**Tethered pipe inspection crawler with camera**

A small firm builds inspection machines to order for sewer contractors. Its customers survey large sewers and culverts that are too foul or too wet to walk. They need a steerable crawler that carries a camera and its own light along the pipe, stops at each joint and looks all round it. The driver must also see backwards when reversing out.

The bottom is often covered with silt and rubble. Access is by shafts at least 1.2 m clear, down which the crawler hangs level. If it dies underground, the reel must be able to haul it back. Contractors also work in smaller pipes, and want to refit the powered body for these later.

The reel exists already. Its 7 mm tether has an aramid braid and carries 110 V DC, earth, RS-485 and video. An emergency stop at the reel cuts the supply.

| Need | Target or limit |
|---|---|
| Volume | 60 a year |
| Pipes | 900 to 1,400 mm bore, camera within 60 mm of the centre |
| Clear height under the body | at least 200 mm |
| Length x width, without tether | at most 950 x 550 mm |
| Height when stowed | at most 600 mm |
| Mass, carried by two people | at most 40 kg |
| Travel speed | at least 25 m/min |
| Tether drag on level wet concrete | at least 150 N |
| Reel's pull on a dead crawler | 1,000 N |
| Camera height, end to end | at most 20 s |
| View | endless turning about the pipe's axis, a turn in at most 15 s; tilt at least 120° each way |
| Extra load on the camera | 0.5 kg (laser or sonde) |
| Continuous power | 400 W |
| Sealing | IP68, 5 m of water; main body stands 1 bar from inside |
| Cost to make | at most €12,000 |

---

## What the pipe asks for

Wheels on a round wall settle where the camera must be. With tyres 392 mm apart between centres, the pipe's centre lies about 401 mm above the tyres' lowest line in a 900 pipe and 670 mm in a 1,400 pipe. With 60 mm allowed, the camera must come down to 461 mm and rise to 610 mm.

At an estimated 35 kg the crawler weighs 343 N. A drag of 150 N therefore needs a friction of 0.44; I count on 0.6 for rubber on wet concrete. For knocks I put three times the weight, 1,030 N, on one wheel.

## Standing high on a short body

| Question | Option | Result |
|---|---|---|
| 200 mm of clearance | large wheels on the body's axles | The axle line is 43.5 above the belly's underside, so wheels must be 487 across. Two in line are at least 974 long: over 950. |
| | **small wheels on sloping legs** | 260 tyres, 840 long |
| Drive | a motor at each wheel | two more motors and clutches, 2.5 kg, and a lifted wheel's torque is lost |
| | **one motor a side, axles geared together** | all the side's torque reaches the wheel that grips |
| Camera height | one-stage column, camera on top | The 149 of travel needed makes it at least 149 tall when closed. On a 331 high deck that puts the camera at 480 or higher: over 461. |
| | **parallel arm** | folds down over the deck |

The legs are 208 mm between axle and wheel centres and slope down at 42°. They bolt on, so the hull stays a complete powered body for other wheels. All four legs are alike, which helps the cost.

## From motor to tyre

Each side has a 24 V, 150 W gearmotor giving 15 N m at 78 rpm. A 15:30 bevel pair turns the front axle at 39 rpm, or 32 m/min at the tyre. Five spur gears of module 1.5 span the 270 mm to the rear axle. An 08B chain runs down each leg over equal 21-tooth sprockets. A slot in the leg sets its slack.

A toothed clutch, open without current, joins each motor to its pinion. When the supply is cut, the wheels run free for the reel.

The wheel turns on a fixed stub axle. Outside the leg its weakest section is the 15 mm shoulder, 56 mm inside the wheel's plane: 1,030 N x 56 mm / 331 mm³ = 174 MPa, about a third of the 500 MPa at which tempered 420 stainless yields. The notch at that sharp shoulder and a sideways knock on the tyre are still to be worked out. The M8 screw that clamps it to the leg must hold 1,030 N x 102 mm = 105 N m, or about 7 kN at the collar's 15 mm radius; that joint is to be tested.

## Raising the head

The arm is 258 long and swings from 13° to 85°. Two links behind it keep the head level. The camera's axis moves from 423 to 622 mm.

A Tr10 x 2 screw pushes a crank 20 mm below the pivot. The nut travels 29 mm, which is 14.5 turns, or 14.5 s at 60 rpm. The lead angle is 4°, under the friction angle of about 6° for greased bronze on steel (friction 0.1), so the screw holds without a brake at rest; under shaking that is to be tested. With the arm down, two 100 N gas springs take most of the head's weight off the nut; with it up, they push harder than the head needs.

If the mast hits something, a 2 mm bronze pin shears: 6.3 mm² x about 300 MPa x 35 mm = 66 N m. Struck from behind or above, the mast then folds, and a new pin goes in under two screws. Struck from ahead, it swings back only to about 98°, where the gas springs are fully drawn out; before release their mounts must be made to let go there. The arm then stops against the link bracket at about 125°; whether that spares the mast is to be tested.

## Turning the camera

A slip ring allows endless roll. The camera tilts between the arms of a fork. Both axes have a slip clutch, so a knock or a hand spares the small gears; the axis must then be homed again.

| Axis | Needs | Has |
|---|---|---|
| Wheels, a side | 13.4 N m to slip both tyres (0.6 x 172 N x 0.13 m) | 25 N m rated, 40 peak |
| Lift | about 2.7 N m at 13° (7.4 for a 3 kg head, 1.2 for the payload, about 1 for the arm, less 6.9 from the springs); about 4 the other way at 85°, where the springs push with 4.5 | 13 N m |
| Roll | 0.23 N m for the hanging spot lamp, 0.29 for the payload, plus seals | 0.8 N m |
| Tilt | 0.29 N m for 0.5 kg at 60 mm, plus seals | 0.45 N m |

## Keeping water out

The hull is filled with dry gas at about 0.5 bar, which balances 5 m of water. Each axle has two pressure seals back to back, one against the gas and one against the water. The belly plate is the thinnest wide wall, 5 mm between screw rows 121 mm apart: at 1 bar, 0.75 x 0.1 x 121² / 5² = 44 MPa, against a yield of 240 MPa. A relief valve opens at 1 bar.

## Made sixty at a time

The cost limit rules out moulds and casting patterns at this volume. Bodies are cut from plate and bar. Tyres, chains, motors, bevel gears and bearings are bought.

| Pieces | Material | Process and its demands |
|---|---|---|
| Hull, deck, legs, carrier, fork, housings of top and low lamp | aluminium 6061-T6 | milled, anodised; round inner corners |
| Wheel hubs, hub caps | aluminium 6061-T6 | turned; bearing and seal seats in one chucking |
| Rim halves | aluminium 5052 | spun; even wall, 5 mm bends |
| Axle housings, drive hubs, sprockets, trunnions | stainless 303 | turned, then drilled or milled |
| Axles, stub axles, lead screw | stainless 420 | turned; seal tracks hardened and ground |
| Axle and idler gears | 42CrMo4 | hobbed on the bore, hardened, ground |
| Lift nut, shear pin | phosphor bronze | milled; sawn from wire |
| Links, roll plate, service cover | stainless 304 | laser-cut; fits reamed |
| Small gears | brass C360 | turned, hobbed |
| Gear guards | aluminium 5052 | laser-cut, folded |
| Gaskets; lamp pads | NBR; silicone | laser-cut from sheet |
| Circuit boards | FR4 | etched and populated |

## Tether, wires and light

Two 2 mm wire legs run from a clamp on the tether to eyes on the tail, so the reel's pull bypasses the plug. Inside, a converter makes 24 V. Leads run between two guards that wall off the gears, and through an open-topped duct, so no plug has to be threaded through the bulkheads. Loops let the deck be lifted 120 mm with its boards still connected. One cable loops from the deck to the head. Three LED lamps and a ring of small LEDs light the view, and a second camera looks back.

## Building and servicing

Axle cartridges go into the hull first, then gears through the open belly, the converter and the bulkheads with motors. The lift is built on the deck; deck and belly plate then close the hull. Arm, head and legs follow. The nut and its bracket come off without opening the hull, and a wheel comes off its hub inflated.

## Check against the brief

Three things required before release aren't in the model yet: a removable spot lamp, the chain guards and gas spring mounts that let go.

| Target | Verdict |
|---|---|
| 60 a year | met: no piece needs a mould or casting pattern |
| Camera within 60 mm | met: 22 high at 900, 48 low at 1,400 |
| Clearance 200 | met: 226 under the belly |
| 950 x 550 | met: 840 x 472; 964 across the corners, inside a 1.2 m shaft |
| Stowed height 600 | met: 502, or 538 with the spot lamp rolled uppermost |
| Mass 40 kg | 35 kg estimated without chain guards; to be weighed with them |
| 25 m/min | met: 32 |
| Drag 150 N | motors give 385 N; grip to be tested |
| Reel 1,000 N | to be tested, also with one leg alone pulling sideways on its M6 eye. That puts 1,000 N x 13 mm = 13 N m on the eye's seat: its maker's sideways rating must cover this, or a larger eye be fitted. About 510 N a leg when both pull; one leg alone can take the full 1,000 N, which is too much for a 50 mm snap hook, rated for 981 N. The hooks are therefore 60 mm long and rated for 120 kg, or 1,177 N, and the wires are cut to suit them, so that the plug stays unloaded |
| Lift 20 s | met: 14.5 s |
| View | met: endless roll, 12 s a turn, tilt 135° each way. On one side the spot lamp blocks the view near 90°; the camera is then rolled half a turn and tilted the other way. Backwards, the second camera has its own LED ring; how far it shows the pipe is to be tested |
| Payload 0.5 kg | torque met by calculation, seal friction to be tested. The load's bracket is centred on the lens ring and held by two M3 screws in the bezel. Room to tilt is missed: a load standing more than 6 mm ahead of the lens ring strikes the spot lamp when tilted towards it. Before release the spot lamp and its saddle must be made to come off while a load is carried. Two screws free the saddle, but the lamp's cable runs through a gland into the fork and needs a plug that stands 5 m of water. Taking the lamp off costs the far light, and the load's room to swing past the fork is to be worked out. Until then a loaded camera may be tilted only away from the lamp, and by 90° at most, as beyond that the load swings back towards the fork |
| 400 W continuous | to be tested: the wheels take about 110 W at the grip limit (2 x 13.4 N m x 4.1 rad/s), before losses; the motors' 18 A limit allows short peaks above 400 W |
| IP68, 5 m | to be tested |
| 1 bar inside | belly plate met at 44 MPa of 240; whole hull to be tested |
| Level hanging | to be tested with the arm down. With the arm at 73° I estimate the balance 9 mm behind the middle. As the arm folds to 13°, the head moves 176 mm forward and the balance 3 kg x 176 mm / 35 kg = 15 mm, to 6 mm ahead. The eyes therefore stand in the holes 9 mm ahead; in those 66 mm ahead the tail would drop |
| Smaller pipes | prepared; the other wheels are not designed |
| €12,000 | not costed; served by cutting from stock, bought drive parts and one leg for four places |

Some weak spots stay open. Chains and lead screw run open in grit, and the steel chains will rust and wear; their life, and whether the chains must be stainless, are to be settled before release. Worse, a chain can crush a finger, with up to 40 N m / 0.043 m = 930 N: that need is missed, and before release each leg needs a guard round its chain and both sprockets. Its mass, its way of shedding silt, and how it closes round a wheel hub that moves up to 10.5 mm as the chain is set, are to be worked out. The wheelbase is 1.5 times the track, so the crawler steers by scrubbing its tyres; how tightly it turns is to be tested. The spot lamp's clamp screw may be tightened only to 0.4 N m, as more would spread its saddle; if a knock test shifts the lamp, the saddle must be stiffened.

design.py (build123d, millimetres) builds the pieces and their assembly, and ends with product, the parts list, where each made piece names the folder of its shop programs. Its other words: bodies: what moves as one, the first standing still; joins: how the copies of a body hold; joints: a tree, each at 0 in the pose drawn; stops: copies that meet at the end of a range; loops: pins that close a linkage; couples: gears, screws, belts and cables; rolls: how it runs on the floor; cables: drawn only; order: each copy with the way it comes from, and how far; show: about six seconds of the product at work; along: threaded on before the wire is fixed; yearly: how many are made in a year; spec: the ratings, loads, sizes and flows of such a product; drives: what moves each axis; tools: tool points with their payload. Part 1 of 5:

FILE: design.py
"""Tethered pipe inspection crawler on chain legs, with a parallel-arm lift and a roll-and-tilt camera.

Pieces on a flank are drawn about their axle, with z the distance from the crawler's middle plane.
Hull pieces have their origin midway between the axles, head pieces where the roll axis leaves the carrier.
"""
import functools
import math
from collections import namedtuple

from build123d import *


# ---- Fits
PLAY, PRESS, END_PLAY = 0.04, 0.04, 0.1  # off or on the shaft; along it
LEAD = 0.5  # lead-in chamfer
DOWEL_SLOT = 1  # the second dowel of a pair has this much room along the line to the first
GASKET, SQUEEZED = 0.5, 0.4
FORK_GASKET, FORK_SQUEEZED = 1, 0.8

# ---- Stance
TYRE_D, TYRE_W, TYRE_PITCHES = 260, 80, 30
CHAIN_PITCH, SPROCKET_TEETH, CHAIN_LINKS = 12.7, 21, 54  # ISO 606 08B-1
CHAIN_SAG = 15  # the slack run leaves the sprockets at this angle
LEG_L, LEG_ANGLE = (CHAIN_LINKS - SPROCKET_TEETH) * CHAIN_PITCH / (1 + math.radians(CHAIN_SAG) / math.sin(math.radians(CHAIN_SAG))), 42
AXLE_X = 135
AXLE_Z = TYRE_D / 2 + LEG_L * math.sin(math.radians(LEG_ANGLE))

# ---- Hull, deck and belly; heights from the axle line
HULL_REAR, HULL_FRONT, HULL_Y, NOSE_R = -186, 181, 65, 13
HULL_FLOOR, HULL_SHOULDER, HULL_TOP, DECK_TOP, DECK_FRONT = -38.5, 35, 50, 62, 108
SCOOP_X, SCOOP_Y, SCOOP_Z = 125, 28, 48  # room under the low lamp when the lift is down
BAY_X, BAY_Y, BAY_TOP, BAY_R = 170.5, 54, 38.5, 10.5
WINDOW_X, WINDOW_Y = (-169, 19), 33
BELLY_T = 5
DECK_SCREWS = [(x, y) for x in (-166, -83, 0, 83) for y in (-43, 43)]
DECK_SEAT = 53.5
BELLY_SCREWS = [(x, y) for x in (-158, -98, -32, 32, 98, 158) for y in (-60.5, 60.5)] + [(-177, 0), (177, 0)]
DECK_CORD = dict(x=(-174, 101), y=37, r=14, cord=2.5, wide=3.3, deep=1.9)
BELLY_CORD = dict(x=(-172.7, 172.7), y=56.2, r=12.7, cord=2, wide=2.7, deep=1.5)
SERVICE_X, SERVICE_L, SERVICE_W, SERVICE_T, SERVICE_PITCH = 66, 56, 18, 3, 40
DECK_GLAND, DRYER_AT, RELIEF_AT, TEST_CAP_AT = (-163, -14), (-162, 16), (-12, 28), (4, 28)

# ---- Axle cartridge, from the middle plane outward
AXLE_D, AXLE_END, BARREL_D, FLANGE_D = 15, 141, 40, 70
BARREL_Z, BAR_Z, LEG_Z, LEG_FACE, BARREL_END = 56, 72, 82, 94, 107.5
AXLE_BEARING_W, AXLE_SHOULDER, AXLE_FLOAT, AXLE_SHIM = 13, 94, 0.2, 1  # 3002 bearings, which have end float between hull and housing
AXLE_BEARINGS = (BARREL_Z, AXLE_SHOULDER - AXLE_FLOAT - AXLE_BEARING_W)
AXLE_SEAL_D, SEAL_W = 25, 6
LIP_GRIP = 0.12  # a shaft seal's free lip is smaller than its shaft by this share of the seal's section
AXLE_SEAL_JOINT = BARREL_END - 1 - SEAL_W  # where the two seals lie back to back
LEG_CIRCLE, BOSS_D, BOSS_CIRCLE, PIN_SEAT_D = 54, 66, 50, 14
BAR_X, BAR_LOW, BAR_HIGH, BAR_LOBE, EYE_X = 178, -22, 33, 32, 66
LEVEL_EYE_X = 9  # the eyes stand this far ahead of the middle, near the balance with the arm down
LEG_W, STUB_SPIGOT, STUB_COLLAR, STUB_D = 50, 16, 104, 19
CHAIN_TAKE_UP = (-1.5, 9)  # the stub's travel in the leg: a new chain is taut at 1.2, one worn by 2.3 % at the end

# ---- Side gear train and drive line
MODULE, AXLE_TEETH, IDLER_TEETH = 1.5, 36, 48
GEAR_Z, GEAR_W, GEAR_HUB_Z, GEAR_HUB_END, GEAR_HUB_D = 44.9, 8, 43, BARREL_Z - AXLE_SHIM, 26
IDLER_X = (MODULE * IDLER_TEETH, 0, -MODULE * IDLER_TEETH)
AXLE_STUB, GEAR_KEY_ANGLES = 4, (0, 180)  # the axle's end inside its last gear; two keys share the torque
BEVEL_MODULE, BEVEL_TEETH, BEVEL_FACE, BEVEL_HUB_Z = 2, (15, 30), 10, 28
MOTOR_Y = 21.5
PINION_END, PINION_PIN, PINION_HUB, PINION_BEARING, PINION_D = 21, 35, 39, 43.1, 12  # behind the front axle; the shaft's diameter
PINION_WALL, CLUTCH_FACE, MOTOR_WALL = (41, 59), 85, (103, 113)
BULKHEAD_Y, BULKHEAD_LOW, BULKHEAD_SCREW_Y, BULKHEAD_DOWEL_Y = 43.5, -24, 27, 16
PINION_SCREWS, RIB_END, RIB_Y, PINION_STEP = (49, 60, 89), 96, 32.5, (20, 44)  # two ribs take the pinions' overturning moment to the roof; the step clears the converter's board
DUCT_X, DUCT_W, DUCT_H, DUCT_T, DUCT_HOLE = (19, 91), 20, 15, 1, 64  # the leads' way forward, open to the roof, so that no plug is threaded
GEAR_GUARD_X, GEAR_GUARD_Y, GEAR_GUARD_LOW, GEAR_GUARD_T, GEAR_GUARD_HOLE, GEAR_GUARD_NOTCH = (-169, 18), 44, HULL_FLOOR + 1, 1, 30, 3.5
GEAR_GUARD_TABS, GEAR_GUARD_SCREWS, CLIP_SCREWS, ROOF_SCREW_Y = ((GEAR_GUARD_X[0], -160), (-102, GEAR_GUARD_X[1])), (-164.5, -95, -55, -15, 12), (-95, -55, -15), 37
CLIP_D, CLIP_T, CLIP_REACH = 5, 1.2, 10.5
EARTH_AT, FUSE_AT, FUSE_L = (-110, -38), (-137, 37.5), 26
FUSE_SCREWS = [(FUSE_AT[0] + x, FUSE_AT[1]) for x in (-17, 17)]
EARTH_SEAT, EARTH_WASHER = BAY_TOP + 0.3, 0.5
MOTOR_CIRCLE, CLUTCH_CIRCLE, CLUTCH_FLANGE, ARMATURE_SCREW = 35, 49, 2.5, 96.5
CONVERTER_X, CONVERTER_SIZE, CONVERTER_H, CONVERTER_BOSS, CONVERTER_ROW = 139, (61, 58), 12.7, 1.5, 24.13  # DOSA half-brick
CONVERTER_HOLES = [(x, y) for x in (-25.4, 25.4) for y in (-CONVERTER_ROW, CONVERTER_ROW)]
CONVERTER_SCREWS = [(CONVERTER_X + x, y) for x, y in CONVERTER_HOLES]
CONVERTER_PINS = [(x, -CONVERTER_ROW, 1) for x in (17.78, 7.62, -7.62, -17.78)] + [  # on its board: +in, on/off, case, -in; -out, -sense, trim, +sense, +out
    (x, CONVERTER_ROW, d) for x, d in ((-17.78, 2), (-7.62, 1), (0, 1), (7.62, 1), (17.78, 2))]
RESISTOR_AT, RESISTOR_T, PIN_PLAY = (-39, 33), 5, 0.4  # the brake resistor's screw, seen from the converter's board; a pin's room in its plated hole
RESISTOR_PINS = [(RESISTOR_AT[0] + x, RESISTOR_AT[1] - 19, 1) for x in (-5.08, 5.08)]  # TO-247
TIE_X, TIE_Y = -32.5, 8  # a cable tie holds the leads against that board, clear of the pinions

# ---- Sprockets, hubs and wheels
CHAIN_Z, SPROCKET_T, SPROCKET_BORE, SPROCKET_CIRCLE = 115, 7.2, 25, 35
SPROCKET_PCD = CHAIN_PITCH / math.sin(math.pi / SPROCKET_TEETH)
ROLLER_D, TOOTH = 8.51, 360 / SPROCKET_TEETH
HUB_D, HUB_START, HUB_SHOULDER, HUB_END = 46, 110, CHAIN_Z + SPROCKET_T / 2, 149
WHEEL_Z, WHEEL_BEARINGS, WHEEL_PILOT, WHEEL_CIRCLE = 196, (140, 187), 42, 68
WHEEL_SEAL, WHEEL_SEAL_D, WHEEL_END, HUB_CAP_RING = 133, 27, 204, 201.3
WHEEL_BOLT_ANGLE, RIM_BOLT_ANGLE = 22.5, 67.5  # from the valve
RIM_T, RIM_SEAT, RIM_D, RIM_BEND, RIM_FLARE, RIM_STRAIGHT = 2.5, 100, 124, 5, 75, 21
VALVE_Z = 14

# ---- Tail
TAIL_X, TAIL_Y, TAIL_Z, TAIL_H, TAIL_PILOT = -240, 28, 24, 50, 24
TAIL_NECK_D, TAIL_NECK_L, TAIL_EDGE = 44, 12, 1.5
TAIL_SCREWS = [(y, TAIL_Z + z) for y in (-21, 21) for z in (-18, 18)]
TAIL_FITTING_X = -212
GUARD_D, GUARD_START, GUARD_BEND, GUARD_R, GUARD_ANGLE, GUARD_RUN = 12, -325, -362, 85, 52, 56
CLAMP_D, CLAMP_T, CLAMP_GAP, CLAMP_SCREW = 36, 11, 0.8, 11
TETHER_D, TETHER_GRIP, GRIP_R, ANCHOR_X, GUARD_END = 7, 6.2, 4, -4, 11  # the tether, free and squeezed; its anchor's nose and the guard's end, from the clamp's middle
TETHER_CORE, BRAID_T, ANCHOR_ANGLE, ANCHOR_CONE = 5, 0.1, 6, (3, 13)  # the inner sheath; the spread aramid braid; the cone's half angle and its ends
BRIDLE_D, BRIDLE_LOOP, LUG_T, LUG_D, LUG_L = 2, 6.3, 2, 4.4, 24
EYE_H, EYE_R, EYE_BAR = 13, 8.5, 2.5
BRIDLE_RISE, BRIDLE_SPLAY, BRIDLE_SWING = 9, 7, 15  # the two legs are equally long, and slack: their angles at the eyes, and from the guard at the clamp
HOOK_L, HOOK_WIRE, HOOK_WIDE, HOOK_EYE, HOOK_RIVET, HOOK_TIP = 60, 6, 30, 9, 10.2, 33  # snap hook DIN 5299 C 60 x 6

# ---- Lift; heights from the deck
PIVOT_X, PIVOT_Z, SCREW_Z = -96, 41.5, 21.5
ARM_L, ARM_ANGLE, ARM_LOW, ARM_HIGH = 258, 73, 13, 85
LINK_SHIFT, LINK_W, LINK_T, LINK_Y = (-38, 7), 22, 5, 36
LINK_PLAY = 0.25  # on each side of a link, whose faces are left as rolled
CHEEK_Y, CHEEK_T, CHEEK_THIN = 27, 8, 6
CORE_SCREWS, CORE_DOWEL = [(34, 8), (96, 15), (118, 18)], (46, 10)
CRANK_ANGLE, CRANK_Y, CRANK_HUB, CRANK_GAP = 270 - (ARM_LOW + ARM_HIGH) / 2, 14.3, 12, 9
CRANK_L, CRANK_SLOT, SHOE_L, SHOE_W, SHOE_T, SHOE_FLANGE = 30, 13, 10, 9, 6, (13, 1)
TONGUE_Y, SHEAR_AT, SHEAR_D, SHEAR_L = 5, CORE_SCREWS[0], 2, 32  # the pin between crank and arm shears at about 65 N m, and the mast folds
NUT_L, NUT_W, NUT_PIN, WIPER_D, WIPER_T = 20, 16, 7, 13, 2
TROUGH_FLOOR, CHANNEL_FLOOR, GUIDE_Y, GUIDE_T = 6, 2.5, (5, 16.8), 3  # two strips hold the nut against the crank's side force
GUIDE_L, GUIDE_SCREWS = 52, [(x, 12) for x in (-21, -7, 7, 21)]  # from under the pivot
STRUT_FOOT, STRUT_HEAD, STRUT_Y = (-73, 14), (189, -2), 43  # on the deck; along and behind the arm
FOOT_X, FOOT_STEP, FOOT_Y, FOOT_H = (-123, -64.5), -80, 38, 19
BRACKET_X = (-146, FOOT_X[0])  # the bracket butts against the foot
LIFT_BOX_X, LIFT_BOX_Y, LIFT_BOX_H = (-64, -22), 26, 48
LIFT_BEARING, LIFT_COLLAR, LIFT_FLANGE, LIFT_MOTOR = -55, -43, -36, -32
LIFT_WIRE_X, LIFT_WIRE_D, LIFT_WIRE_RING = -37, 11, 14  # the holes pass the lift motor's plug
TUBE_D, TUBE_END, TUBE_CAP, TUBE_THREAD, TUBE_PITCH = 42, 68, 49, 36, 1.5
LEAD_SCREW_D, LEAD_SCREW_PITCH, LEAD_SCREW_END = 10, 2, -121  # Tr10 x 2, DIN 103
LEAD_SCREW_RELIEF, TRACK_START, TRACK_D = (-70, -66.5), -63, 12  # the seal's free lips clear the thread, and climb a cone to their track
JOURNAL_D, JOURNAL_L, BRACKET_FACE = 6, 9, -123.3  # the screw's end runs in the link bracket
FOOT_SCREWS = [(PIVOT_X + x, y) for x in (-14, 14) for y in (-24, 24)]
BRACKET_SCREWS, BRACKET_SEAT = [(-134, -14), (-134, 14)], 23  # from above, so that bracket and nut come off a shut hull
LIFT_BOX_SCREWS = [(x, y) for x in (-58, -44) for y in (-20, 20)]
FOOT_DOWELS, LIFT_BOX_DOWELS = [[(x, s * y) for s in (-1, 1)] for x, y in ((PIVOT_X, 31), (-29, 20))]
LIFT_DOWELS, DOWEL_DEPTH = FOOT_DOWELS + LIFT_BOX_DOWELS, 6
LIFT_SCREW_SEAT, FLANGE_LEAD, FLANGE_DOWEL = 7.5, -14, 15.8
NUT_TRAVEL = (PIVOT_Z - SCREW_Z) * math.tan(math.radians(ARM_HIGH - ARM_LOW) / 2)
NUT_FOOT, LIMIT_X = SCREW_Z - CHANNEL_FLOOR - 0.5, NUT_TRAVEL + 6  # a sensor answers 7.5 before the magnet stands over it; the encoder counts the rest

# ---- Boards under the deck: middle, length, width, holes
BOARD_T, BOARD_DROP = 1.6, 6
DRIVE_BOARD = dict(x=-29, size=(88, 58), holes=[(x, y) for x in (-39.5, 39.5) for y in (-19, 19)])
GAP_PADS, GAP_PAD_SIZE = [(-19, y) for y in (-16, 16)], (10, 16)  # behind the transistors' tabs, between the diodes and the gate drivers
CONTROL_BOARD = dict(x=-112, size=(72, 58), holes=[(x, y) for x in (-31, 15) for y in (-24, 24)])

# ---- Carrier and roll joint
CARRIER_X, CARRIER_Y, CARRIER_Z, CARRIER_BACK = -62, 26 - END_PLAY, (-40, 35), -68
ARM_PIN = (-10.5, 7.5)
LINK_PIN = (ARM_PIN[0] + LINK_SHIFT[0], ARM_PIN[1] + LINK_SHIFT[1])
CARRIER_FLOOR, ROLL_PLATE_X, ROLL_PLATE_T = -16, -26, 2
COVER_SCREWS = [(-19, 28), (19, 28), (-21, -35), (21, -35)]
ROLL_D, ROLL_END, ROLL_PILOT, ROLL_SPIGOT, ROLL_BEARINGS = 52, 25, 42, -5, (-2, 12)
ROLL_CIRCLE, ROLL_SCREW_ANGLES, NECK_SCREW_ANGLES = 34, (90, 205, 335), (90, 190, 350)
SPINDLE_D, SPINDLE_BORE, ROLL_GEAR_X, ROLL_HUB_X, NECK_FLANGE = 17, 9, -20.5, -11, 33
SPINDLE_START, ROTOR_D, ROTOR_SLOT = ROLL_GEAR_X - 2.8, 7.8, (14, 2.6, 2.5)  # air passes round the slip ring's rotor, whose lugs lie in a slot
ROLL_HOME, HOME_SENSOR_L, HOME_GAP = (-9.5, -13), 15, 1.5
FINE_MODULE, PINION_TEETH, ROLL_TEETH, TILT_IDLER_TEETH, TILT_TEETH = 0.5, 24, 80, 80, 48
ROLL_MESH_PLAY, ROLL_PLATE_FIT = 0.1, 3.1  # the roll gears stand this much further apart than their pitch circles; reamed holes place the motor's plate on its screws
ROLL_MOTOR_Z = -FINE_MODULE * (PINION_TEETH + ROLL_TEETH) / 2 - ROLL_MESH_PLAY
ROLL_POSTS = [(-12, -23), (12, -23)]
SMALL_MOTOR_HOLES, SMALL_SHAFT = 5.5, (5.5, 8.5)
PLUG_X, PLUG_R, PLUG_LOW, PLUG_FOOT, PLUG_CABLE_Z = (-113, -90), 23, -48, -27, -32

# ---- Fork and camera
FORK_X, FORK_Z, FORK_GAP, FORK_Y, FORK_COVER_Y, FORK_POCKET_Y = 38, 27, 23.5, 31, 37.4, 35.9
TILT_X, TILT_SWING, TILT_POSE = 106, 45.2, 4
TILT_STOP, STOP_R, STOP_PIN, STOP_SLOT, STOP_DEPTH = 138, 15, 3, 3.3, 2.3  # the controller keeps 3 degrees short of each stop
STOP_SEAT, STOP_HEAD, STOP_RING_Y = 5, (6.5, 1), 26  # the stop pin's pressed body, its head and its O-ring
DISC_T, TILT_DISC, ROLL_DISC, DISC_PRESS = 0.5, (10.2, 20, 0.2), (5.2, 10, 0.1), 0.15  # the slip clutches' disc springs: bore, outside and fitted cone; drawn this much higher
FORK_TIP, FORK_TIP_Z = 125, 20
TILT_MOTOR, TILT_MOTOR_WALL, FORK_WIRE, FORK_VALVE_X, FORK_GLAND_Y = (51, -14), 5, (49, 5), 52, 20
CAP_X, CAP_D, CAP_SEAT = 80, 46, 42
FORK_SCREWS = [(x, s * z) for x, z in ((43, 23), (60, 23.3), (101, 17.5), (121, 13)) for s in (-1, 1)]
FORK_BOARD_SIZE, FORK_BOARD_SCREWS = (24, 34), [(-3, -12.5), (-3, 12.5)]  # under the left cover
CAMERA_W, CAMERA_H, CAMERA_R, CAMERA_BACK, CAMERA_FACE, CAMERA_FRONT = 46, 50, 10, 44.5, 21, 37
LENS_RING_D, LENS_RING_H = 26.5, 3
CAMERA_ROOM, TRUNNION_D, TRUNNION_SCREW_Y = (35, 38, 6.5), 10, 20.25
BEZEL_SCREWS = [(y, z) for y in (-7, 7) for z in (-22, 22)]
CAMERA_LEDS = [(y, z) for y in (-11.5, 11.5) for z in (-13, 13)]
RING_SCREWS, ZOOM_SCREWS = [(0, -15), (0, 15)], (-20, 0)
MOUNT_SCREWS = [(-18, 0), (18, 0)]  # hold the bracket of a laser or sonde, which the lens ring centres

# ---- Lamps: height of the middle, width, height
TOP_Z, TOP_W, TOP_H, TOP_X, TOP_FRONT, TOP_BACK = 59, 84, 40, (-53.5, -9), 10, -68
TOP_ROOM, TOP_LEDS, TOP_BOARD_SCREWS = (72, 24), (-24, 0, 24), [(-12, -8), (12, 8)]
TOP_CAP_SCREWS = [(y, z) for y in (-12, 12) for z in (-16, 16)]
TOP_FOOT_SCREWS = [(x, y) for x in (-58, -4.5) for y in (-11, 11)]
TOP_WIRE_X, TOP_WIRE_D, HEAD_BOARD_X, HEAD_BOARD_SIZE, HEAD_BOARD_Y = -38, 18, -31, (58, 34), 12  # the hole passes the widest plug
LOW_Z, LOW_W, LOW_H, LOW_X, LOW_FRONT = -73, 52, 36, (-38, -8), 12
LOW_ROOM, LOW_LEDS, LOW_BOARD_SCREWS, LOW_WIRE = (44, 22), (-11.5, 11.5), [(0, -7.5), (0, 7.5)], (-30, 5.5)
LOW_CAP_SCREWS = [(0, -14.5), (0, 14.5)]
LOW_FOOT_SCREWS = [(x, y) for x in (-43.5, -4) for y in (-20, 20)]
LAMP_FOOT_T, LAMP_EDGE, LENS_D, LENS_L = 3.8, 3, 20, 14
SPOT_Z, SPOT_D, SPOT_X, SPOT_JOINT, SPOT_FRONT = -68, 44, 66, 121, 169
SPOT_FLOOR, SPOT_THREAD, SPOT_NOSE, SPOT_BOARD_D, SPOT_BOARD_SCREW, SPOT_WIRE_D = 112, 36, 135, 29, 12, 9.5
SADDLE_X, SADDLE_D = (111, 121), 50

# ---- Sockets on the boards: the middle of the mouth, the way it faces (None: away from the board), the side of the board, the wires' height
Socket = namedtuple("Socket", "x y facing side level", defaults=(None, 1, 2.2))
UPRIGHT_SOCKET_H = 4.2
DRIVE_SOCKETS = {"supply": Socket(27, 0, 0, level=4.2), "right motor": Socket(-27, 13, 180, level=2.6), "left motor": Socket(-27, -13, 180, level=2.6),
                 "right clutch": Socket(38.5, 11), "left clutch": Socket(38.5, -11), "ribbon": Socket(-39.5, 0), "feed": Socket(-30, 0)}
CONVERTER_SOCKETS = {"line": Socket(-8, -12, 180, level=4), "output": Socket(4, 4, 180, level=4.2)}
CONTROL_SOCKETS = {"tether": Socket(-35, -8, 180), "arm": Socket(-35, 12.5, 180), "ribbon": Socket(31.5, 0), "feed": Socket(23, 0),
                   "right encoder": Socket(-1, MOTOR_Y), "left encoder": Socket(-1, -MOTOR_Y), "lift": Socket(31, -9, 0, -1), "pressure": Socket(31, -23.5, 0, -1),
                   **{name: Socket(PIVOT_X + x - CONTROL_BOARD["x"], 9, -90, -1) for name, x in zip(("low limit", "high limit"), (-NUT_TRAVEL, NUT_TRAVEL))}}
HEAD_SOCKETS = {"arm": Socket(-19.5, 16, 90), "slip ring": Socket(-2, 16, 90), "carrier": Socket(16, 16, 90), "top lamp": Socket(21, 0, -90), "rear camera": Socket(7.5, 16, 90, -1)}
FORK_SOCKETS = {"signals": Socket(10.5, 10.5, 0, level=1.5), "power": Socket(10.5, 0.5, 0, level=1.5), "tilt and spot": Socket(10.5, -10, 0, level=1.5), "camera": Socket(-11, 0, 180, level=1.5)}
TOP_SOCKET, LOW_SOCKET, SPOT_SOCKET, RING_SOCKET = Socket(16.5, 1.5, side=-1), Socket(6.5, 0, side=-1), Socket(0, 0, side=-1), Socket(13, 0, 90, -1, 1.5)

# ---- Threads, holes and the features that recur
X, Y, Z = Vector(1, 0, 0), Vector(0, 1, 0), Vector(0, 0, 1)
CUT = Mode.SUBTRACT
PITCH = {2: 0.4, 2.5: 0.45, 3: 0.5, 4: 0.7, 5: 0.8, 6: 1, 8: 1.25}
CLEARANCE = {2: 2.4, 2.5: 2.9, 3: 3.4, 4: 4.5, 5: 5.5, 6: 6.6, 8: 9}
COUNTERBORE = {2: 4.2, 2.5: 5, 3: 6, 4: 8, 5: 9.5, 6: 12, 8: 14.5}
SUNK = 0.1  # a countersunk head lies this far under the face
HOLES = []  # every hole that is drawn is listed here, for the programs


def polar(r, angle, centre=(0, 0)):
    return (centre[0] + r * math.cos(math.radians(angle)), centre[1] + r * math.sin(math.radians(angle)))


def circle_of(d, count, z, start=0):
    return [(*polar(d / 2, start + k * 360 / count), z) for k in range(count)]


def seen_from(frame, points):
    return [(frame * Pos(*p)).position for p in points]


def outline(corners, plane=Plane.XY):
    """A closed outline; a corner's third number rounds it."""
    with BuildSketch(plane) as sketch:
        Polygon(*[c[:2] for c in corners], align=None)
        for c in corners:
            if len(c) > 2 and c[2]:
                fillet(sketch.vertices().sort_by_distance((*c[:2], 0))[0], c[2])
    return sketch.sketch


def round_circles(circles, plane=Plane.XY):
    """The outline of a band laid anticlockwise round circles (x, y, r)."""
    pairs = list(zip(circles, circles[1:] + circles[:1]))
    normals = [math.degrees(math.atan2(b[1] - a[1], b[0] - a[0]) - math.acos((a[2] - b[2]) / math.dist(a[:2], b[:2]))) for a, b in pairs]
    with BuildSketch(plane) as sketch:
        with BuildLine():
            for (a, b), before, after in zip(pairs, normals[-1:] + normals, normals):
                CenterArc(a[:2], a[2], before, (after - before) % 360)
                Line(polar(a[2], after, a), polar(b[2], after, b))
        make_face()
    return sketch.sketch


def prism(corners, plane, start, end, mode=Mode.ADD):
    extrude(outline(corners, plane.offset(start)), end - start, dir=plane.z_dir, mode=mode)


def oblong(xs, ys, r=0):
    return [(xs[0], ys[0], r), (xs[1], ys[0], r), (xs[1], ys[1], r), (xs[0], ys[1], r)]


def both(half):
    return (-half, half)


def turned(profile, mode=Mode.ADD):
    """Revolves (diameter, z) corners about z; a third number chamfers the corner, a negative one rounds it."""
    points, corners = [Vector(c[0] / 2, c[1]) for c in profile], []
    for k, (c, p) in enumerate(zip(profile, points)):
        edge = c[2] if len(c) > 2 else 0
        if edge > 0:
            corners += [tuple(p + (points[n % len(points)] - p).normalized() * edge)[:2] for n in (k - 1, k + 1)]
        else:
            corners.append((p.X, p.Y, -edge))
    revolve(outline(corners, Plane.XZ), Axis.Z, mode=mode)


def groove(root, over, start, wide):
    """A turned groove from the diameter over to the diameter root."""
    turned([(root, start), (over, start), (over, start + wide), (root, start + wide)], CUT)


def hole(spots, way, steps, point=0, **how):
    """Holes from spots along way, through (diameter, depth) steps."""
    corners = [(0, 0), *[(d / 2, z) for d, z in steps], (0, steps[-1][1] + point)]
    cutter = Solid.revolve(Face(Wire.make_polygon([(r, 0, z) for r, z in corners])), 360, Axis.Z)
    add([cutter.moved(Location(Plane(Vector(spot), z_dir=way))) for spot in spots], mode=CUT)
    HOLES.extend(dict(at=Vector(spot), way=way, steps=steps, **how) for spot in spots)


def drilled(spots, way, d, depth, blind=False, flat=False):
    hole(spots, way, [(d, 0), (d, depth)], 0.3 * d * blind, kind="flat" if flat else "drill", d=d, depth=depth, blind=blind or flat)


def clear(spots, way, m, depth, seat=0, sink=False):
    """Clearance holes for screws M m, with a counterbore seat deep or a countersink."""
    d, head, cone = CLEARANCE[m], COUNTERBORE[m], 2.24 * m + 2 * SUNK
    mouth = [(head, 0), (head, seat), (d, seat)] if seat else [(cone, 0), (d, (cone - d) / 2)] if sink else [(d, 0)]
    hole(spots, way, [*mouth, (d, depth)], kind="drill", d=d, depth=depth, blind=False, seat=(head, seat) if seat else None, sink=cone if sink else None)


def tapped(spots, way, m, depth, blind=True, pitch=None):
    pitch = pitch or PITCH[m]
    core, deep = m - pitch, depth + (1.5 * pitch + 0.2) * blind
    hole(spots, way, [(m, 0), (m, depth)] + [(core, depth), (core, deep)] * blind, 0.3 * core * blind, kind="tap", d=core, depth=deep, blind=blind, m=m, pitch=pitch, thread=depth)


def reamed(spots, way, d, depth, blind=False):
    core = d - 0.2
    hole(spots, way, [(d + 0.6, 0), (d, 0.3), (d, depth)] + [(core, depth), (core, depth + 0.7)] * blind, 0.3 * core * blind, kind="ream", d=core, depth=depth + 0.7 * blind, blind=blind, size=d, true=depth)


def dowel_seats(spots, way, d, depth):
    """Blind seats for a pair of dowels: a reamed hole places the piece, and a slot that points at it keeps it from turning."""
    first, second = map(Vector, spots)
    reamed([first], way, d, depth, blind=True)
    mouth, wide = Plane(second, x_dir=second - first, z_dir=way), d + PLAY
    for across, deep, taper in ((wide, depth, 0), (wide + 0.6, 0.3, 45)):
        with BuildSketch(mouth) as slot:
            SlotCenterToCenter(DOWEL_SLOT, across)
        extrude(slot.sketch, deep, taper=taper, mode=CUT)
    HOLES.append(dict(at=second, way=way, steps=[(wide + 0.6, 0), (wide, depth)], kind="slot", d=wide, depth=depth, ends=[second + mouth.x_dir * x for x in both(DOWEL_SLOT / 2)]))


def bored(spots, way, d, depth, blind=True, fit=True):
    """Flat-bottomed or through bores; a fit has a lead-in."""
    hole(spots, way, ([(d + 2 * LEAD, 0), (d, LEAD)] if fit else [(d, 0)]) + [(d, depth)], kind="bore", d=d, depth=depth, blind=blind, fit=fit)


def keyseat(shaft, wide, deep, middle, length, angle=0):
    """A DIN 6885 keyseat in a shaft along z, at an angle from +x."""
    floor = Plane.YZ.rotated((0, 0, angle)).offset(shaft / 2 - deep)
    with BuildSketch(floor) as seat:
        with Locations((0, middle)):
            SlotOverall(length, wide, rotation=90)
    extrude(seat.sketch, deep + 1, dir=floor.z_dir, mode=CUT)


def keyway(bore, wide, deep, start, end, angles=(0,)):
    for angle in angles:
        prism(oblong((0, bore / 2 + deep), both(wide / 2)), Plane.XY.rotated((0, 0, angle)), start, end, CUT)


def flank(module, teeth, thick, radii):
    """Points of a 20 degree involute flank, for a tooth along +x that is thick on the pitch circle."""
    base = module * teeth / 2 * math.cos(math.radians(20))
    involute = lambda r: math.tan(a := math.acos(min(base / r, 1))) - a
    return [polar(r, math.degrees(thick / (module * teeth) + involute(module * teeth / 2) - involute(r))) for r in radii]


def backlash(module):
    return 0.06 * module + 0.02


def toothed(module, teeth, start, wide):
    """Adds a spur gear's rim, with a tooth along +x."""
    pitch = module * teeth / 2
    radii = (pitch - 1.25 * module, pitch, pitch + module)
    side = flank(module, teeth, math.pi * module / 2 - backlash(module), radii)
    turn = lambda p, k, s: Vector(p[0], s * p[1], start).rotate(Axis.Z, k * 360 / teeth)
    edges = []
    for k in range(teeth):
        edges += [Edge.make_three_point_arc(*[turn(p, k, -1) for p in side]),
                  Edge.make_three_point_arc(turn(side[2], k, -1), turn((radii[2], 0), k, 1), turn(side[2], k, 1)),
                  Edge.make_three_point_arc(*[turn(p, k, 1) for p in side[::-1]]),
                  Edge.make_line(turn(side[0], k, 1), turn(side[0], k + 1, -1))]
    extrude(Face(Wire(edges)), wide, dir=Z)


def meshed(phase, teeth, toward, other):
    """The angle of a gear with other teeth that lies toward that angle from one at phase."""
    return toward + 180 + 180 / other + (toward - phase) * teeth / other


def cord_path(x, y, r, **_):
    return outline(oblong(x, both(y), r)).wire()


def cord_groove(cord, z, way):
    """Cuts a sealing cord's groove into the face at z."""
    x, y, r, half = cord["x"], cord["y"], cord["r"], cord["wide"] / 2
    rims = [outline(oblong((x[0] - g, x[1] + g), both(y + g), r + g), Plane.XY.offset(z)).wire() for g in (half, -half)]
    extrude(Face(rims[0], rims[1:]), cord["deep"], dir=way, mode=CUT)


def ring_groove(at, way, bore, cord):
    """Cuts a face groove for an O-ring."""
    with BuildSketch(Plane(at, z_dir=way)) as ring:
        Circle(bore / 2 + 1.2 * cord)
        Circle(bore / 2 - 0.2 * cord, mode=CUT)
    extrude(ring.sketch, 0.75 * cord, dir=way, mode=CUT)


def fluted(start, end, r):
    """Cuts the track of a ball cutter whose centre runs from start to end."""
    run = Vector(end) - Vector(start)
    with BuildSketch(Plane(start, x_dir=run, z_dir=Y if abs(run.Y) < 1e-6 else X)) as track:
        with Locations((run.length / 2, 0)):
            SlotCenterToCenter(run.length, 2 * r)
            Rectangle(run.length + 2 * r, r, align=(Align.CENTER, Align.MIN), mode=Mode.INTERSECT)
    revolve(track.sketch, Axis(start, run), mode=CUT)


# ---- Frames
BODY = Pos(0, 0, AXLE_Z)
DECK = BODY * Pos(0, 0, DECK_TOP)
HANDS = (-1, 1)  # right, left
SIDES = [Location(Plane((0, 0, 0), x_dir=X * -s, z_dir=Y * s)) for s in HANDS]
STATIONS = [(side, x, -LEG_ANGLE if x > 0 else 180 + LEG_ANGLE) for side, s in zip(SIDES, HANDS) for x in (-s * AXLE_X, s * AXLE_X)]  # right front, right rear, left front, left rear
LEGS = [side * Pos(x, 0) * Rot(0, 0, angle) for side, x, angle in STATIONS]
SERVICE = Location(Plane((SERVICE_X, -HULL_Y + (HULL_TOP - HULL_SHOULDER) / 2, (HULL_TOP + HULL_SHOULDER) / 2), x_dir=X, z_dir=Z - Y))
ALONG_X = Location(Plane.YZ)  # z of the piece forward, its y up
TO_REAR = Location(Plane((0, 0, 0), x_dir=-Y, z_dir=-X))
TO_RIGHT = SIDES[0]
DOWN = Rot(180, 0, 0)


def tilt_idler_at():
    """Where the idler meshes with both the motor's pinion and the trunnion's gear."""
    near, far = FINE_MODULE * (PINION_TEETH + TILT_IDLER_TEETH) / 2, FINE_MODULE * (TILT_IDLER_TEETH + TILT_TEETH) / 2
    apart = math.dist(TILT_MOTOR, (TILT_X, 0))
    line = math.atan2(-TILT_MOTOR[1], TILT_X - TILT_MOTOR[0])
    return polar(near, math.degrees(line + math.acos((near ** 2 + apart ** 2 - far ** 2) / (2 * near * apart))), TILT_MOTOR)


TILT_IDLER = tilt_idler_at()


# ---- Hull
def hull_section(low, high):
    """The hull's section between two heights, with its long chamfers."""
    half = lambda z: HULL_Y - max(z - HULL_SHOULDER, 0)
    levels = [low, HULL_SHOULDER, high] if low < HULL_SHOULDER else [low, high]
    return [(half(z), z) for z in levels] + [(-half(z), z) for z in levels[::-1]]


HULL_PLAN = [(HULL_REAR, -HULL_Y, 3), (HULL_FRONT, -HULL_Y, NOSE_R), (HULL_FRONT, HULL_Y, NOSE_R), (HULL_REAR, HULL_Y, 3)]
BULKHEAD_SCREWS = [(AXLE_X - z, y) for z in (sum(MOTOR_WALL) / 2, *PINION_SCREWS) for y in both(BULKHEAD_SCREW_Y)]
BULKHEAD_DOWELS = [(AXLE_X - sum(wall) / 2, y) for wall in (MOTOR_WALL, PINION_WALL) for y in both(BULKHEAD_DOWEL_Y)]


def make_hull():
    with BuildPart() as hull:
        prism(hull_section(HULL_FLOOR, DECK_TOP), Plane.YZ, HULL_REAR, HULL_FRONT)
        prism(HULL_PLAN, Plane.XY, HULL_FLOOR, DECK_TOP, Mode.INTERSECT)
        prism(oblong((HULL_REAR, DECK_FRONT), both(HULL_Y)), Plane.XY, HULL_TOP, DECK_TOP, CUT)  # the deck's seat
        prism(oblong((SCOOP_X, HULL_FRONT + 20), both(SCOOP_Y), BAY_R), Plane.XY, SCOOP_Z, DECK_TOP, CUT)
        prism(oblong(both(BAY_X), both(BAY_Y), BAY_R), Plane.XY, HULL_FLOOR, BAY_TOP, CUT)  # drive bay
        prism(oblong(WINDOW_X, both(WINDOW_Y), BAY_R), Plane.XY, BAY_TOP, HULL_TOP, CUT)  # room for the boards
        tapped([(*p, HULL_TOP) for p in DECK_SCREWS], -Z, 4, 7.7)
        tapped([(*p, HULL_FLOOR) for p in BELLY_SCREWS], Z, 3, 6)
        tapped([(*p, BAY_TOP) for p in [*CONVERTER_SCREWS, (CONVERTER_X + RESISTOR_AT[0], -RESISTOR_AT[1]), *FUSE_SCREWS]], Z, 3, 6.2)
        tapped([(x, y, BAY_TOP) for x in GEAR_GUARD_SCREWS for y in both(ROOF_SCREW_Y)], Z, 4, 7.7)
        drilled([(*EARTH_AT, BAY_TOP)], Z, 9, EARTH_SEAT - BAY_TOP, flat=True)  # the earth's spot face and thread are masked from the anodising
        tapped([(*EARTH_AT, EARTH_SEAT)], Z, 4, 6)  # its drill stays under the deck seal's groove
        clear([(*p, HULL_TOP) for p in BULKHEAD_SCREWS], -Z, 5, HULL_TOP - BAY_TOP, seat=5.5)
        reamed([(*p, HULL_TOP) for p in BULKHEAD_DOWELS], -Z, 4, HULL_TOP - BAY_TOP)
        for k, (side, s) in enumerate(zip(SIDES, HANDS)):
            legs, inward = LEGS[2 * k:2 * k + 2], Y * -s
            bored([(x, s * HULL_Y, 0) for x in both(AXLE_X)], inward, BARREL_D, HULL_Y - BARREL_Z)
            bored([(x, s * BARREL_Z, 0) for x in both(AXLE_X)], inward, 28, BARREL_Z - BAY_Y, blind=False, fit=False)  # its shoulder holds the bearing
            reamed([(x, s * HULL_Y, 0) for x in IDLER_X], inward, PIN_SEAT_D, HULL_Y - BAY_Y)
            tapped([p for leg in legs for p in seen_from(leg, circle_of(LEG_CIRCLE, 4, HULL_Y, 45))] + seen_from(side, circle_of(BOSS_CIRCLE, 4, HULL_Y, 45)), inward, 4, 6.4)
        reamed([(HULL_REAR, 0, TAIL_Z)], X, TAIL_PILOT, -BAY_X - HULL_REAR)
        tapped([(HULL_REAR, *p) for p in TAIL_SCREWS], X, 5, 10.5)
        inward = (Y - Z).normalized()
        tapped(seen_from(SERVICE, [(x, 0) for x in both(SERVICE_PITCH / 2)]), inward, 3, 7, blind=False)
        drilled(seen_from(SERVICE, [(0, 0)]), inward, 6, 9)  # greases the side gears
    return hull.part


def make_deck():
    with BuildPart() as deck:
        prism(hull_section(HULL_TOP, DECK_TOP), Plane.YZ, HULL_REAR, DECK_FRONT - 0.3)
        thick = DECK_TOP - HULL_TOP
        under = lambda points: [(*p, HULL_TOP) for p in points]
        cord_groove(DECK_CORD, HULL_TOP, Z)
        clear([(*p, DECK_TOP) for p in DECK_SCREWS], -Z, 4, thick, seat=DECK_TOP - DECK_SEAT)
        clear(under(FOOT_SCREWS + LIFT_BOX_SCREWS), Z, 6, thick, seat=LIFT_SCREW_SEAT)
        tapped([(*p, DECK_TOP) for p in BRACKET_SCREWS], -Z, 5, 8.3)
        reamed([(*p, DECK_TOP) for p in LIFT_DOWELS], -Z, 4, DOWEL_DEPTH, blind=True)  # they line up the lift's foot and housing
        tapped(under((board["x"] + x, y) for board in (DRIVE_BOARD, CONTROL_BOARD) for x, y in board["holes"]), Z, 3, 7)
        drilled(under((PIVOT_X + x, 0) for x in both(LIMIT_X)), Z, 5.1, 10, flat=True)  # limit sensors
        drilled([(LIFT_WIRE_X, 0, DECK_TOP)], -Z, LIFT_WIRE_D, thick)
        ring_groove((LIFT_WIRE_X, 0, DECK_TOP), -Z, LIFT_WIRE_RING, 1.5)
        tapped([(*DECK_GLAND, DECK_TOP)], -Z, 12, thick, blind=False, pitch=1.5)
        tapped([(*DRYER_AT, DECK_TOP)], -Z, 16, thick, blind=False, pitch=1.5)
        tapped([(*p, DECK_TOP) for p in (RELIEF_AT, TEST_CAP_AT)], -Z, 8, thick, blind=False, pitch=1)
    return deck.part


def make_belly_plate():
    with BuildPart() as plate:
        prism(HULL_PLAN, Plane.XY, -BELLY_T, 0)
        cord_groove(BELLY_CORD, 0, -Z)
        clear([(*p, -BELLY_T) for p in BELLY_SCREWS], Z, 3, BELLY_T, sink=True)
    return plate.part


def make_service_cover():
    with BuildPart() as cover:
        with BuildSketch():
            SlotOverall(SERVICE_L, SERVICE_W)
        extrude(amount=SERVICE_T)
        clear([(x, 0, SERVICE_T) for x in both(SERVICE_PITCH / 2)], -Z, 3, SERVICE_T)
        tapped([(0, 0, SERVICE_T)], -Z, 5, SERVICE_T, blind=False)  # the grease plug
    return cover.part


def make_service_gasket():
    with BuildPart() as gasket:
        with BuildSketch():
            SlotOverall(SERVICE_L, SERVICE_W)
            Circle(3, mode=CUT)
            with GridLocations(SERVICE_PITCH, 0, 2, 1):
                Circle(CLEARANCE[3] / 2, mode=CUT)
        extrude(amount=GASKET)
    return gasket.part


# ---- Drive line
def bulkhead(wall, screws):
    """The plate that both bulkheads start from, with x across the crawler and y up."""
    prism([(-BULKHEAD_Y, BULKHEAD_LOW, 8), (BULKHEAD_Y, BULKHEAD_LOW, 8), (BULKHEAD_Y, BAY_TOP, 1), (-BULKHEAD_Y, BAY_TOP, 1)], Plane.XY, *wall)
    prism(oblong(both(DUCT_W / 2 + 0.2), (BAY_TOP - DUCT_H - END_PLAY, BAY_TOP)), Plane.XY, *wall, CUT)
    tapped([(x, BAY_TOP, z) for x in both(BULKHEAD_SCREW_Y) for z in screws], -Y, 5, 11.3)
    dowel_seats([(x, BAY_TOP, sum(wall) / 2) for x in both(BULKHEAD_DOWEL_Y)], -Y, 4, 8)


def make_motor_bulkhead():
    with BuildPart() as plate:
        bulkhead(MOTOR_WALL, [sum(MOTOR_WALL) / 2])
        thick = MOTOR_WALL[1] - MOTOR_WALL[0]
        bored([(x, 0, MOTOR_WALL[1]) for x in both(MOTOR_Y)], -Z, 28, thick, blind=False)
        clear([(x + u, v, w) for x in both(MOTOR_Y) for u, v, w in circle_of(MOTOR_CIRCLE, 4, MOTOR_WALL[0], 45)], Z, 4, thick)
    return plate.part


def make_pinion_bulkhead():
    with BuildPart() as plate:
        face, shoulder = PINION_WALL[1], PINION_BEARING - END_PLAY
        for s in HANDS:
            prism(oblong(sorted((s * (DUCT_W / 2 + 0.2), s * RIB_Y)), (BAY_TOP - DUCT_H - END_PLAY, BAY_TOP)), Plane.XY, face, RIB_END)
        bulkhead(PINION_WALL, PINION_SCREWS)
        prism(oblong(both(BULKHEAD_Y), (PINION_STEP[0], BAY_TOP)), Plane.XY, PINION_WALL[0], PINION_STEP[1], CUT)
        bored([(x, 0, face) for x in both(MOTOR_Y)], -Z, 32, face - shoulder)  # 3201 bearings; the clutches' flanges hold them in
        bored([(x, 0, shoulder) for x in both(MOTOR_Y)], -Z, 27, shoulder - PINION_WALL[0], blind=False, fit=False)
        tapped([(x + u, v, w) for x in both(MOTOR_Y) for u, v, w in circle_of(CLUTCH_CIRCLE, 4, face, 45)], -Z, 3, 7)
    return plate.part


def make_loom_duct():
    """A length of PVC channel; the clutches' leads come up through its floor."""
    with BuildPart() as duct:
        prism(oblong(both(DUCT_W / 2), (0, DUCT_H)), Plane.YZ, *DUCT_X)
        prism(oblong(both(DUCT_W / 2 - DUCT_T), (DUCT_T, DUCT_H)), Plane.YZ, *DUCT_X, CUT)
        drilled([(DUCT_HOLE, 0, 0)], Z, 10, DUCT_T)
    return duct.part


def gear_guard(s):
    """A wall between the wiring and the gears of the side s. It hangs from the roof by two tabs, and lies against the ends of the idlers' pins."""
    with BuildPart() as guard:
        t, out = GEAR_GUARD_T, GEAR_GUARD_Y
        section = [(out, GEAR_GUARD_LOW, 0), (out, BAY_TOP, 2 * t), (WINDOW_Y, BAY_TOP, 0), (WINDOW_Y, BAY_TOP - t, 0), (out - t, BAY_TOP - t, t), (out - t, GEAR_GUARD_LOW, 0)]
        prism([(s * y, z, r) for y, z, r in section], Plane.YZ, *GEAR_GUARD_X)
        prism(oblong((GEAR_GUARD_TABS[0][1], GEAR_GUARD_TABS[1][0]), (BAY_TOP - GEAR_GUARD_NOTCH, HULL_TOP), t), Plane.XZ, *both(BAY_Y), CUT)  # room for fuse and earth
        with Locations(Location((-AXLE_X, 0, 0), (90, 0, 0))):
            Cylinder(GEAR_GUARD_HOLE / 2, 2 * BAY_Y, mode=CUT)
        clear([(x, s * ROOF_SCREW_Y, BAY_TOP) for x in GEAR_GUARD_SCREWS], -Z, 4, t)
    return guard.part


def make_right_gear_guard():
    return gear_guard(-1)


def make_left_gear_guard():
    return gear_guard(1)


CLUTCH_KEY, CLUTCH_CLIP = 71, CLUTCH_FACE - 3


def make_pinion_shaft():
    with BuildPart() as shaft:
        turned([(0, PINION_END), (10, PINION_END, LEAD), (10, PINION_HUB), (16, PINION_HUB), (16, PINION_BEARING), (PINION_D, PINION_BEARING),
                (PINION_D, CLUTCH_FACE - 0.5, LEAD), (0, CLUTCH_FACE - 0.5)])
        groove(11.5, 13, CLUTCH_CLIP, 1.1)
        keyseat(PINION_D, 4, 2.5, CLUTCH_KEY, 16)
        reamed([(5, 0, PINION_PIN)], -X, 4, 10)
    return shaft.part


def axle_end(front):
    return (BEVEL_HUB_Z if front else GEAR_HUB_Z) - AXLE_STUB


def inner_key(front):
    """Middle and length of the two square-ended keys under the gears."""
    length = 25 if front else 12
    return GEAR_HUB_END - length / 2, length


HUB_KEY = (125.5, 25)
AXLE_COLLAR = (AXLE_BEARINGS[0] + AXLE_BEARING_W, AXLE_BEARINGS[1])


def axle(front):
    with BuildPart() as shaft:
        start, collar = axle_end(front), AXLE_COLLAR
        turned([(0, start), (AXLE_D, start, LEAD), (AXLE_D, collar[0]), (19, collar[0], 0.3), (19, collar[1], 0.3), (AXLE_D, collar[1]), (AXLE_D, AXLE_END, 1), (0, AXLE_END)])
        for z in (start + AXLE_STUB, HUB_START):  # circlips DIN 471 15 x 1
            groove(14.3, 16, z - 1.1, 1.1)
        tapped([(0, 0, AXLE_END)], -Z, 6, 16)
        middle, length = inner_key(front)
        for angle in GEAR_KEY_ANGLES:
            keyseat(AXLE_D, 5, 3, middle, length + 5, angle)
        keyseat(AXLE_D, 5, 3, *HUB_KEY)
    return shaft.part


def make_front_axle():
    return axle(True)


def make_rear_axle():
    return axle(False)


def make_axle_gear():
    with BuildPart() as gear:
        toothed(MODULE, AXLE_TEETH, GEAR_Z, GEAR_W)
        d, start, end = GEAR_HUB_D, GEAR_HUB_Z, GEAR_HUB_END
        turned([(0, start), (d, start, 0.3), (d, GEAR_Z, -0.6), (d + 4, GEAR_Z), (d + 4, GEAR_Z + GEAR_W), (d, GEAR_Z + GEAR_W, -0.6), (d, end, 0.3), (0, end)])
        turned([(0, start), (AXLE_D + 0.6, start), (AXLE_D, start + 0.3), (AXLE_D, end - 0.3), (AXLE_D + 0.6, end), (0, end)], CUT)
        keyway(AXLE_D, 5, 2.1, start, end, GEAR_KEY_ANGLES)
    return gear.part


IDLER_CLIP = GEAR_Z + 2 - END_PLAY


def make_idler_gear():
    with BuildPart() as gear:
        toothed(MODULE, IDLER_TEETH, GEAR_Z, GEAR_W)
        face = GEAR_Z + GEAR_W
        turned([(0, GEAR_Z), (19, GEAR_Z), (19, GEAR_Z + 2, -0.6), (12, GEAR_Z + 2), (12, face - LEAD), (12 + 2 * LEAD, face), (0, face)], CUT)
    return gear.part


PIN_RING_Z = 60


def idler_stud(head, face, seat):
    turned([(0, GEAR_GUARD_Y), (10 - PLAY, GEAR_GUARD_Y, 0.3), (10 - PLAY, BAY_Y), (seat, BAY_Y, LEAD), (seat, HULL_Y), (head, HULL_Y, 0.3), (head, face, LEAD), (0, face)])
    groove(9.6, 11, IDLER_CLIP - 1.1, 1.1)
    groove(PIN_SEAT_D - 2.4, PIN_SEAT_D + 1, PIN_RING_Z - 1.05, 2.1)


def make_idler_pin():
    with BuildPart() as pin:
        idler_stud(20, BAR_Z - 0.2, PIN_SEAT_D + PRESS)
    return pin.part

def make_centre_boss():
    with BuildPart() as boss:
        idler_stud(BOSS_D, BAR_Z, PIN_SEAT_D - PLAY)
        tapped([(0, 0, BAR_Z)], -Z, 8, 12.5)
        clear(circle_of(BOSS_CIRCLE, 4, BAR_Z, 45), -Z, 4, BAR_Z - HULL_Y, sink=True)
    return boss.part


BARREL_RING_Z = 61


def make_axle_housing():
    with BuildPart() as housing:
        d, start, lip = BARREL_D - PLAY, BARREL_Z + AXLE_FLOAT, AXLE_SEAL_JOINT + SEAL_W  # the flange seats before the barrel's end
        turned([(32, start, LEAD), (d, start, 1), (d, HULL_Y), (FLANGE_D, HULL_Y, 0.3), (FLANGE_D, BAR_Z, LEAD), (d, BAR_Z), (d, BARREL_END, 1),
                (21, BARREL_END), (21, lip), (AXLE_SEAL_D, lip), (AXLE_SEAL_D, AXLE_SHOULDER, LEAD), (32, AXLE_SHOULDER)])  # seats of two 3002 bearings and two 15 x 25 x 6 seals
        groove(BARREL_D - 3, BARREL_D + 1, BARREL_RING_Z - 1.4, 2.8)
        clear(circle_of(LEG_CIRCLE, 4, BAR_Z, 45), -Z, 4, BAR_Z - HULL_Y, sink=True)
        tapped(circle_of(LEG_CIRCLE, 4, BAR_Z), -Z, 5, BAR_Z - HULL_Y, blind=False)
    return housing.part


# ---- Legs and wheels
LEG_DOWEL = polar(LEG_CIRCLE / 2, 45)


def make_side_bar():
    with BuildPart() as bar:
        with BuildSketch(Plane.XY.offset(BAR_Z)) as plate:
            add(outline(oblong(both(BAR_X), (BAR_LOW, BAR_HIGH), 3)))
            with GridLocations(2 * AXLE_X, 0, 2, 1):
                Circle(BAR_LOBE)
            fillet([v for v in plate.vertices() if abs(v.Y - BAR_LOW) < 0.01 and abs(abs(v.X) - AXLE_X) < BAR_LOBE], 10)
        extrude(amount=LEG_Z - BAR_Z)
        thick, legs = LEG_Z - BAR_Z, [Pos(x, 0) * Rot(0, 0, angle) for _, x, angle in STATIONS[:2]]
        bored([(x, 0, LEG_Z) for x in both(AXLE_X)], -Z, BARREL_D, thick, blind=False)
        clear([p for leg in legs for p in seen_from(leg, circle_of(LEG_CIRCLE, 4, LEG_Z))], -Z, 5, thick)
        reamed([p for leg in legs for p in seen_from(leg, [(*LEG_DOWEL, LEG_Z)])], -Z, 5, thick)
        clear([(0, 0, LEG_Z)], -Z, 8, thick, seat=4.5)
        tapped([(x, BAR_LOW + 3.5, LEG_Z) for x in both(EYE_X / 2)], -Z, 3, thick, blind=False)  # for accessories
        tapped([(x, BAR_HIGH, (BAR_Z + LEG_Z) / 2) for half in (EYE_X, EYE_X / 2, LEVEL_EYE_X) for x in both(half)], -Y, 6, 11)  # six places for the lowering eye
    return bar.part


def make_leg():
    with BuildPart() as leg:
        with BuildSketch(Plane.XY.offset(LEG_Z)) as plate:
            SlotCenterPoint((LEG_L / 2, 0), (LEG_L, 0), LEG_W)
            Circle(FLANGE_D / 2)
            fillet([v for v in plate.vertices() if 0 < v.X < FLANGE_D / 2 and abs(v.Y) > 1], 30)
            with Locations((LEG_L + sum(CHAIN_TAKE_UP) / 2, 0)):
                SlotCenterToCenter(CHAIN_TAKE_UP[1] - CHAIN_TAKE_UP[0], STUB_SPIGOT, mode=CUT)  # sets the chain's slack
        extrude(amount=LEG_FACE - LEG_Z)
        thick = LEG_FACE - LEG_Z
        bored([(0, 0, LEG_FACE)], -Z, BARREL_D, thick, blind=False)
        clear(circle_of(LEG_CIRCLE, 4, LEG_FACE), -Z, 5, thick, seat=3)
        reamed([(*LEG_DOWEL, LEG_FACE)], -Z, 5, thick)
    return leg.part


SPROCKET_D = 90


def make_sprocket():
    """21 teeth for ISO 606 08B-1 chain, with a gap along +x."""
    with BuildPart() as sprocket:
        half, seat = SPROCKET_T / 2, ROLLER_D / 2 + 0.1
        turned([(SPROCKET_BORE, -half, 0.3), (SPROCKET_D - 12, -half), (SPROCKET_D, 1.5 - half), (SPROCKET_D, half - 1.5), (SPROCKET_D - 12, half), (SPROCKET_BORE, half, 0.3)])
        roller = (SPROCKET_PCD / 2, 0)
        leave = polar(seat, 120, roller)
        tip = polar(6.5, 30, leave)
        with BuildSketch(mode=Mode.PRIVATE) as gap:
            with BuildLine():
                ThreePointArc(leave, polar(seat, 180, roller), (leave[0], -leave[1]))
                Polyline((leave[0], -leave[1]), (tip[0], -tip[1]), (tip[0] + 2, -tip[1]), (tip[0] + 2, tip[1]), tip, leave)
            make_face()
        with BuildSketch():
            with PolarLocations(0, SPROCKET_TEETH):
                add(gap.sketch)
        extrude(amount=half, both=True, mode=CUT)
        clear(circle_of(SPROCKET_CIRCLE, 3, half, 60), -Z, 5, SPROCKET_T)
    return sprocket.part


def make_drive_hub():
    with BuildPart() as hub:
        spigot, seat = SPROCKET_BORE - PLAY, AXLE_END - END_PLAY
        turned([(AXLE_D, HUB_START, 0.3), (spigot, HUB_START, LEAD), (spigot, HUB_SHOULDER), (HUB_D, HUB_SHOULDER, LEAD), (HUB_D, HUB_END, 1), (21, HUB_END, LEAD), (21, seat), (AXLE_D, seat)])
        for z in (10, 18):
            groove(HUB_D - 2, HUB_D + 1, HUB_SHOULDER + z, 2)
        keyway(AXLE_D, 5, 2.3, HUB_START, seat)
        tapped(circle_of(SPROCKET_CIRCLE, 3, HUB_SHOULDER, 60), Z, 5, 11)
        drilled(circle_of(SPROCKET_CIRCLE, 3, HUB_END, 60), -Z, 5, 10, blind=True)  # drive pins of the small wheels
    return hub.part


STUB_END = WHEEL_BEARINGS[1] + 9 - 0.3


def make_stub_axle():
    with BuildPart() as stub:
        spigot = STUB_SPIGOT - 0.1
        turned([(0, LEG_Z + 1), (spigot, LEG_Z + 1, LEAD), (spigot, LEG_FACE), (30, LEG_FACE, 0.3), (30, STUB_COLLAR, 1), (STUB_D, STUB_COLLAR), (STUB_D, WHEEL_BEARINGS[0], LEAD),
                (AXLE_D, WHEEL_BEARINGS[0]), (AXLE_D, STUB_END, LEAD), (0, STUB_END)])
        tapped([(0, 0, LEG_Z + 1)], Z, 8, 19)
        tapped([(0, 0, STUB_END)], -Z, 6, 16)
    return stub.part


def sleeve(bore, outside, length):
    with BuildPart() as tube:
        turned([(bore, 0, 0.2), (outside, 0, 0.2), (outside, length, 0.2), (bore, length, 0.2)])
    return tube.part


def make_wheel_spacer():
    return sleeve(AXLE_D + 0.2, STUB_D, WHEEL_BEARINGS[1] - WHEEL_BEARINGS[0] - 9)


WHEEL_FLANGE = (WHEEL_Z - RIM_T - 11.5, WHEEL_Z - RIM_T)


def make_wheel_hub():
    with BuildPart() as hub:
        spigot, pilot, neck = SPROCKET_BORE - PLAY, WHEEL_PILOT - 0.3, STUB_D + 2
        turned([(neck, HUB_START + 2), (spigot, HUB_START + 2, LEAD), (spigot, HUB_SHOULDER), (HUB_D, HUB_SHOULDER, LEAD), (HUB_D, WHEEL_FLANGE[0], -3), (82, WHEEL_FLANGE[0], LEAD),
                (82, WHEEL_FLANGE[1], LEAD), (pilot, WHEEL_FLANGE[1]), (pilot, WHEEL_END, 1), (32, WHEEL_END, LEAD), (32, WHEEL_BEARINGS[0]), (WHEEL_SEAL_D, WHEEL_BEARINGS[0], LEAD),
                (WHEEL_SEAL_D, WHEEL_SEAL), (neck, WHEEL_SEAL)])  # seats of two 6002 bearings and a 19 x 27 x 6 seal
        groove(33.7, 31, WHEEL_BEARINGS[1] + 9, 1.3)  # circlip DIN 472 32 x 1.2
        tapped(circle_of(SPROCKET_CIRCLE, 3, HUB_SHOULDER, 60), Z, 5, 11)
        thick = WHEEL_FLANGE[1] - WHEEL_FLANGE[0]
        tapped(circle_of(WHEEL_CIRCLE, 4, WHEEL_FLANGE[1], WHEEL_BOLT_ANGLE), -Z, 8, thick, blind=False)
        drilled(circle_of(WHEEL_CIRCLE, 4, WHEEL_FLANGE[1], RIM_BOLT_ANGLE), -Z, 10.5, thick)  # room for the rim's nuts
    return hub.part


HUB_CAP_START, HUB_CAP_FLOOR = WHEEL_END - 6, WHEEL_END + 0.5


def make_hub_cap():
    with BuildPart() as cap:
        d, top = 32 + PRESS, WHEEL_END + 3
        turned([(24, HUB_CAP_START), (d, HUB_CAP_START, LEAD), (d, WHEEL_END), (40, WHEEL_END, 0.3), (40, top, -2), (0, top), (0, HUB_CAP_FLOOR), (24, HUB_CAP_FLOOR)])
        groove(29.6, 33, HUB_CAP_RING - 1.05, 2.1)
    return cap.part


def rim_line(off):
    """A rim half's section, off from the face that lies on the spinning mandrel: start, bend, flare and lip."""
    barrel = RIM_SEAT / 2 - RIM_T
    bend, flare = (barrel - RIM_BEND, RIM_T + RIM_BEND), (barrel + RIM_BEND + RIM_T, RIM_STRAIGHT)
    out = [polar(RIM_BEND + RIM_T - off, 180 - RIM_FLARE * k / 2, flare) for k in range(3)]
    lip = (RIM_D / 2 - polar(RIM_BEND, 180 - RIM_FLARE, flare)[0]) / math.sin(math.radians(RIM_FLARE))
    return (WHEEL_PILOT / 2, RIM_T - off), [polar(RIM_BEND + off, a, bend) for a in (-90, -45, 0)], out, polar(lip, 90 - RIM_FLARE, out[2])
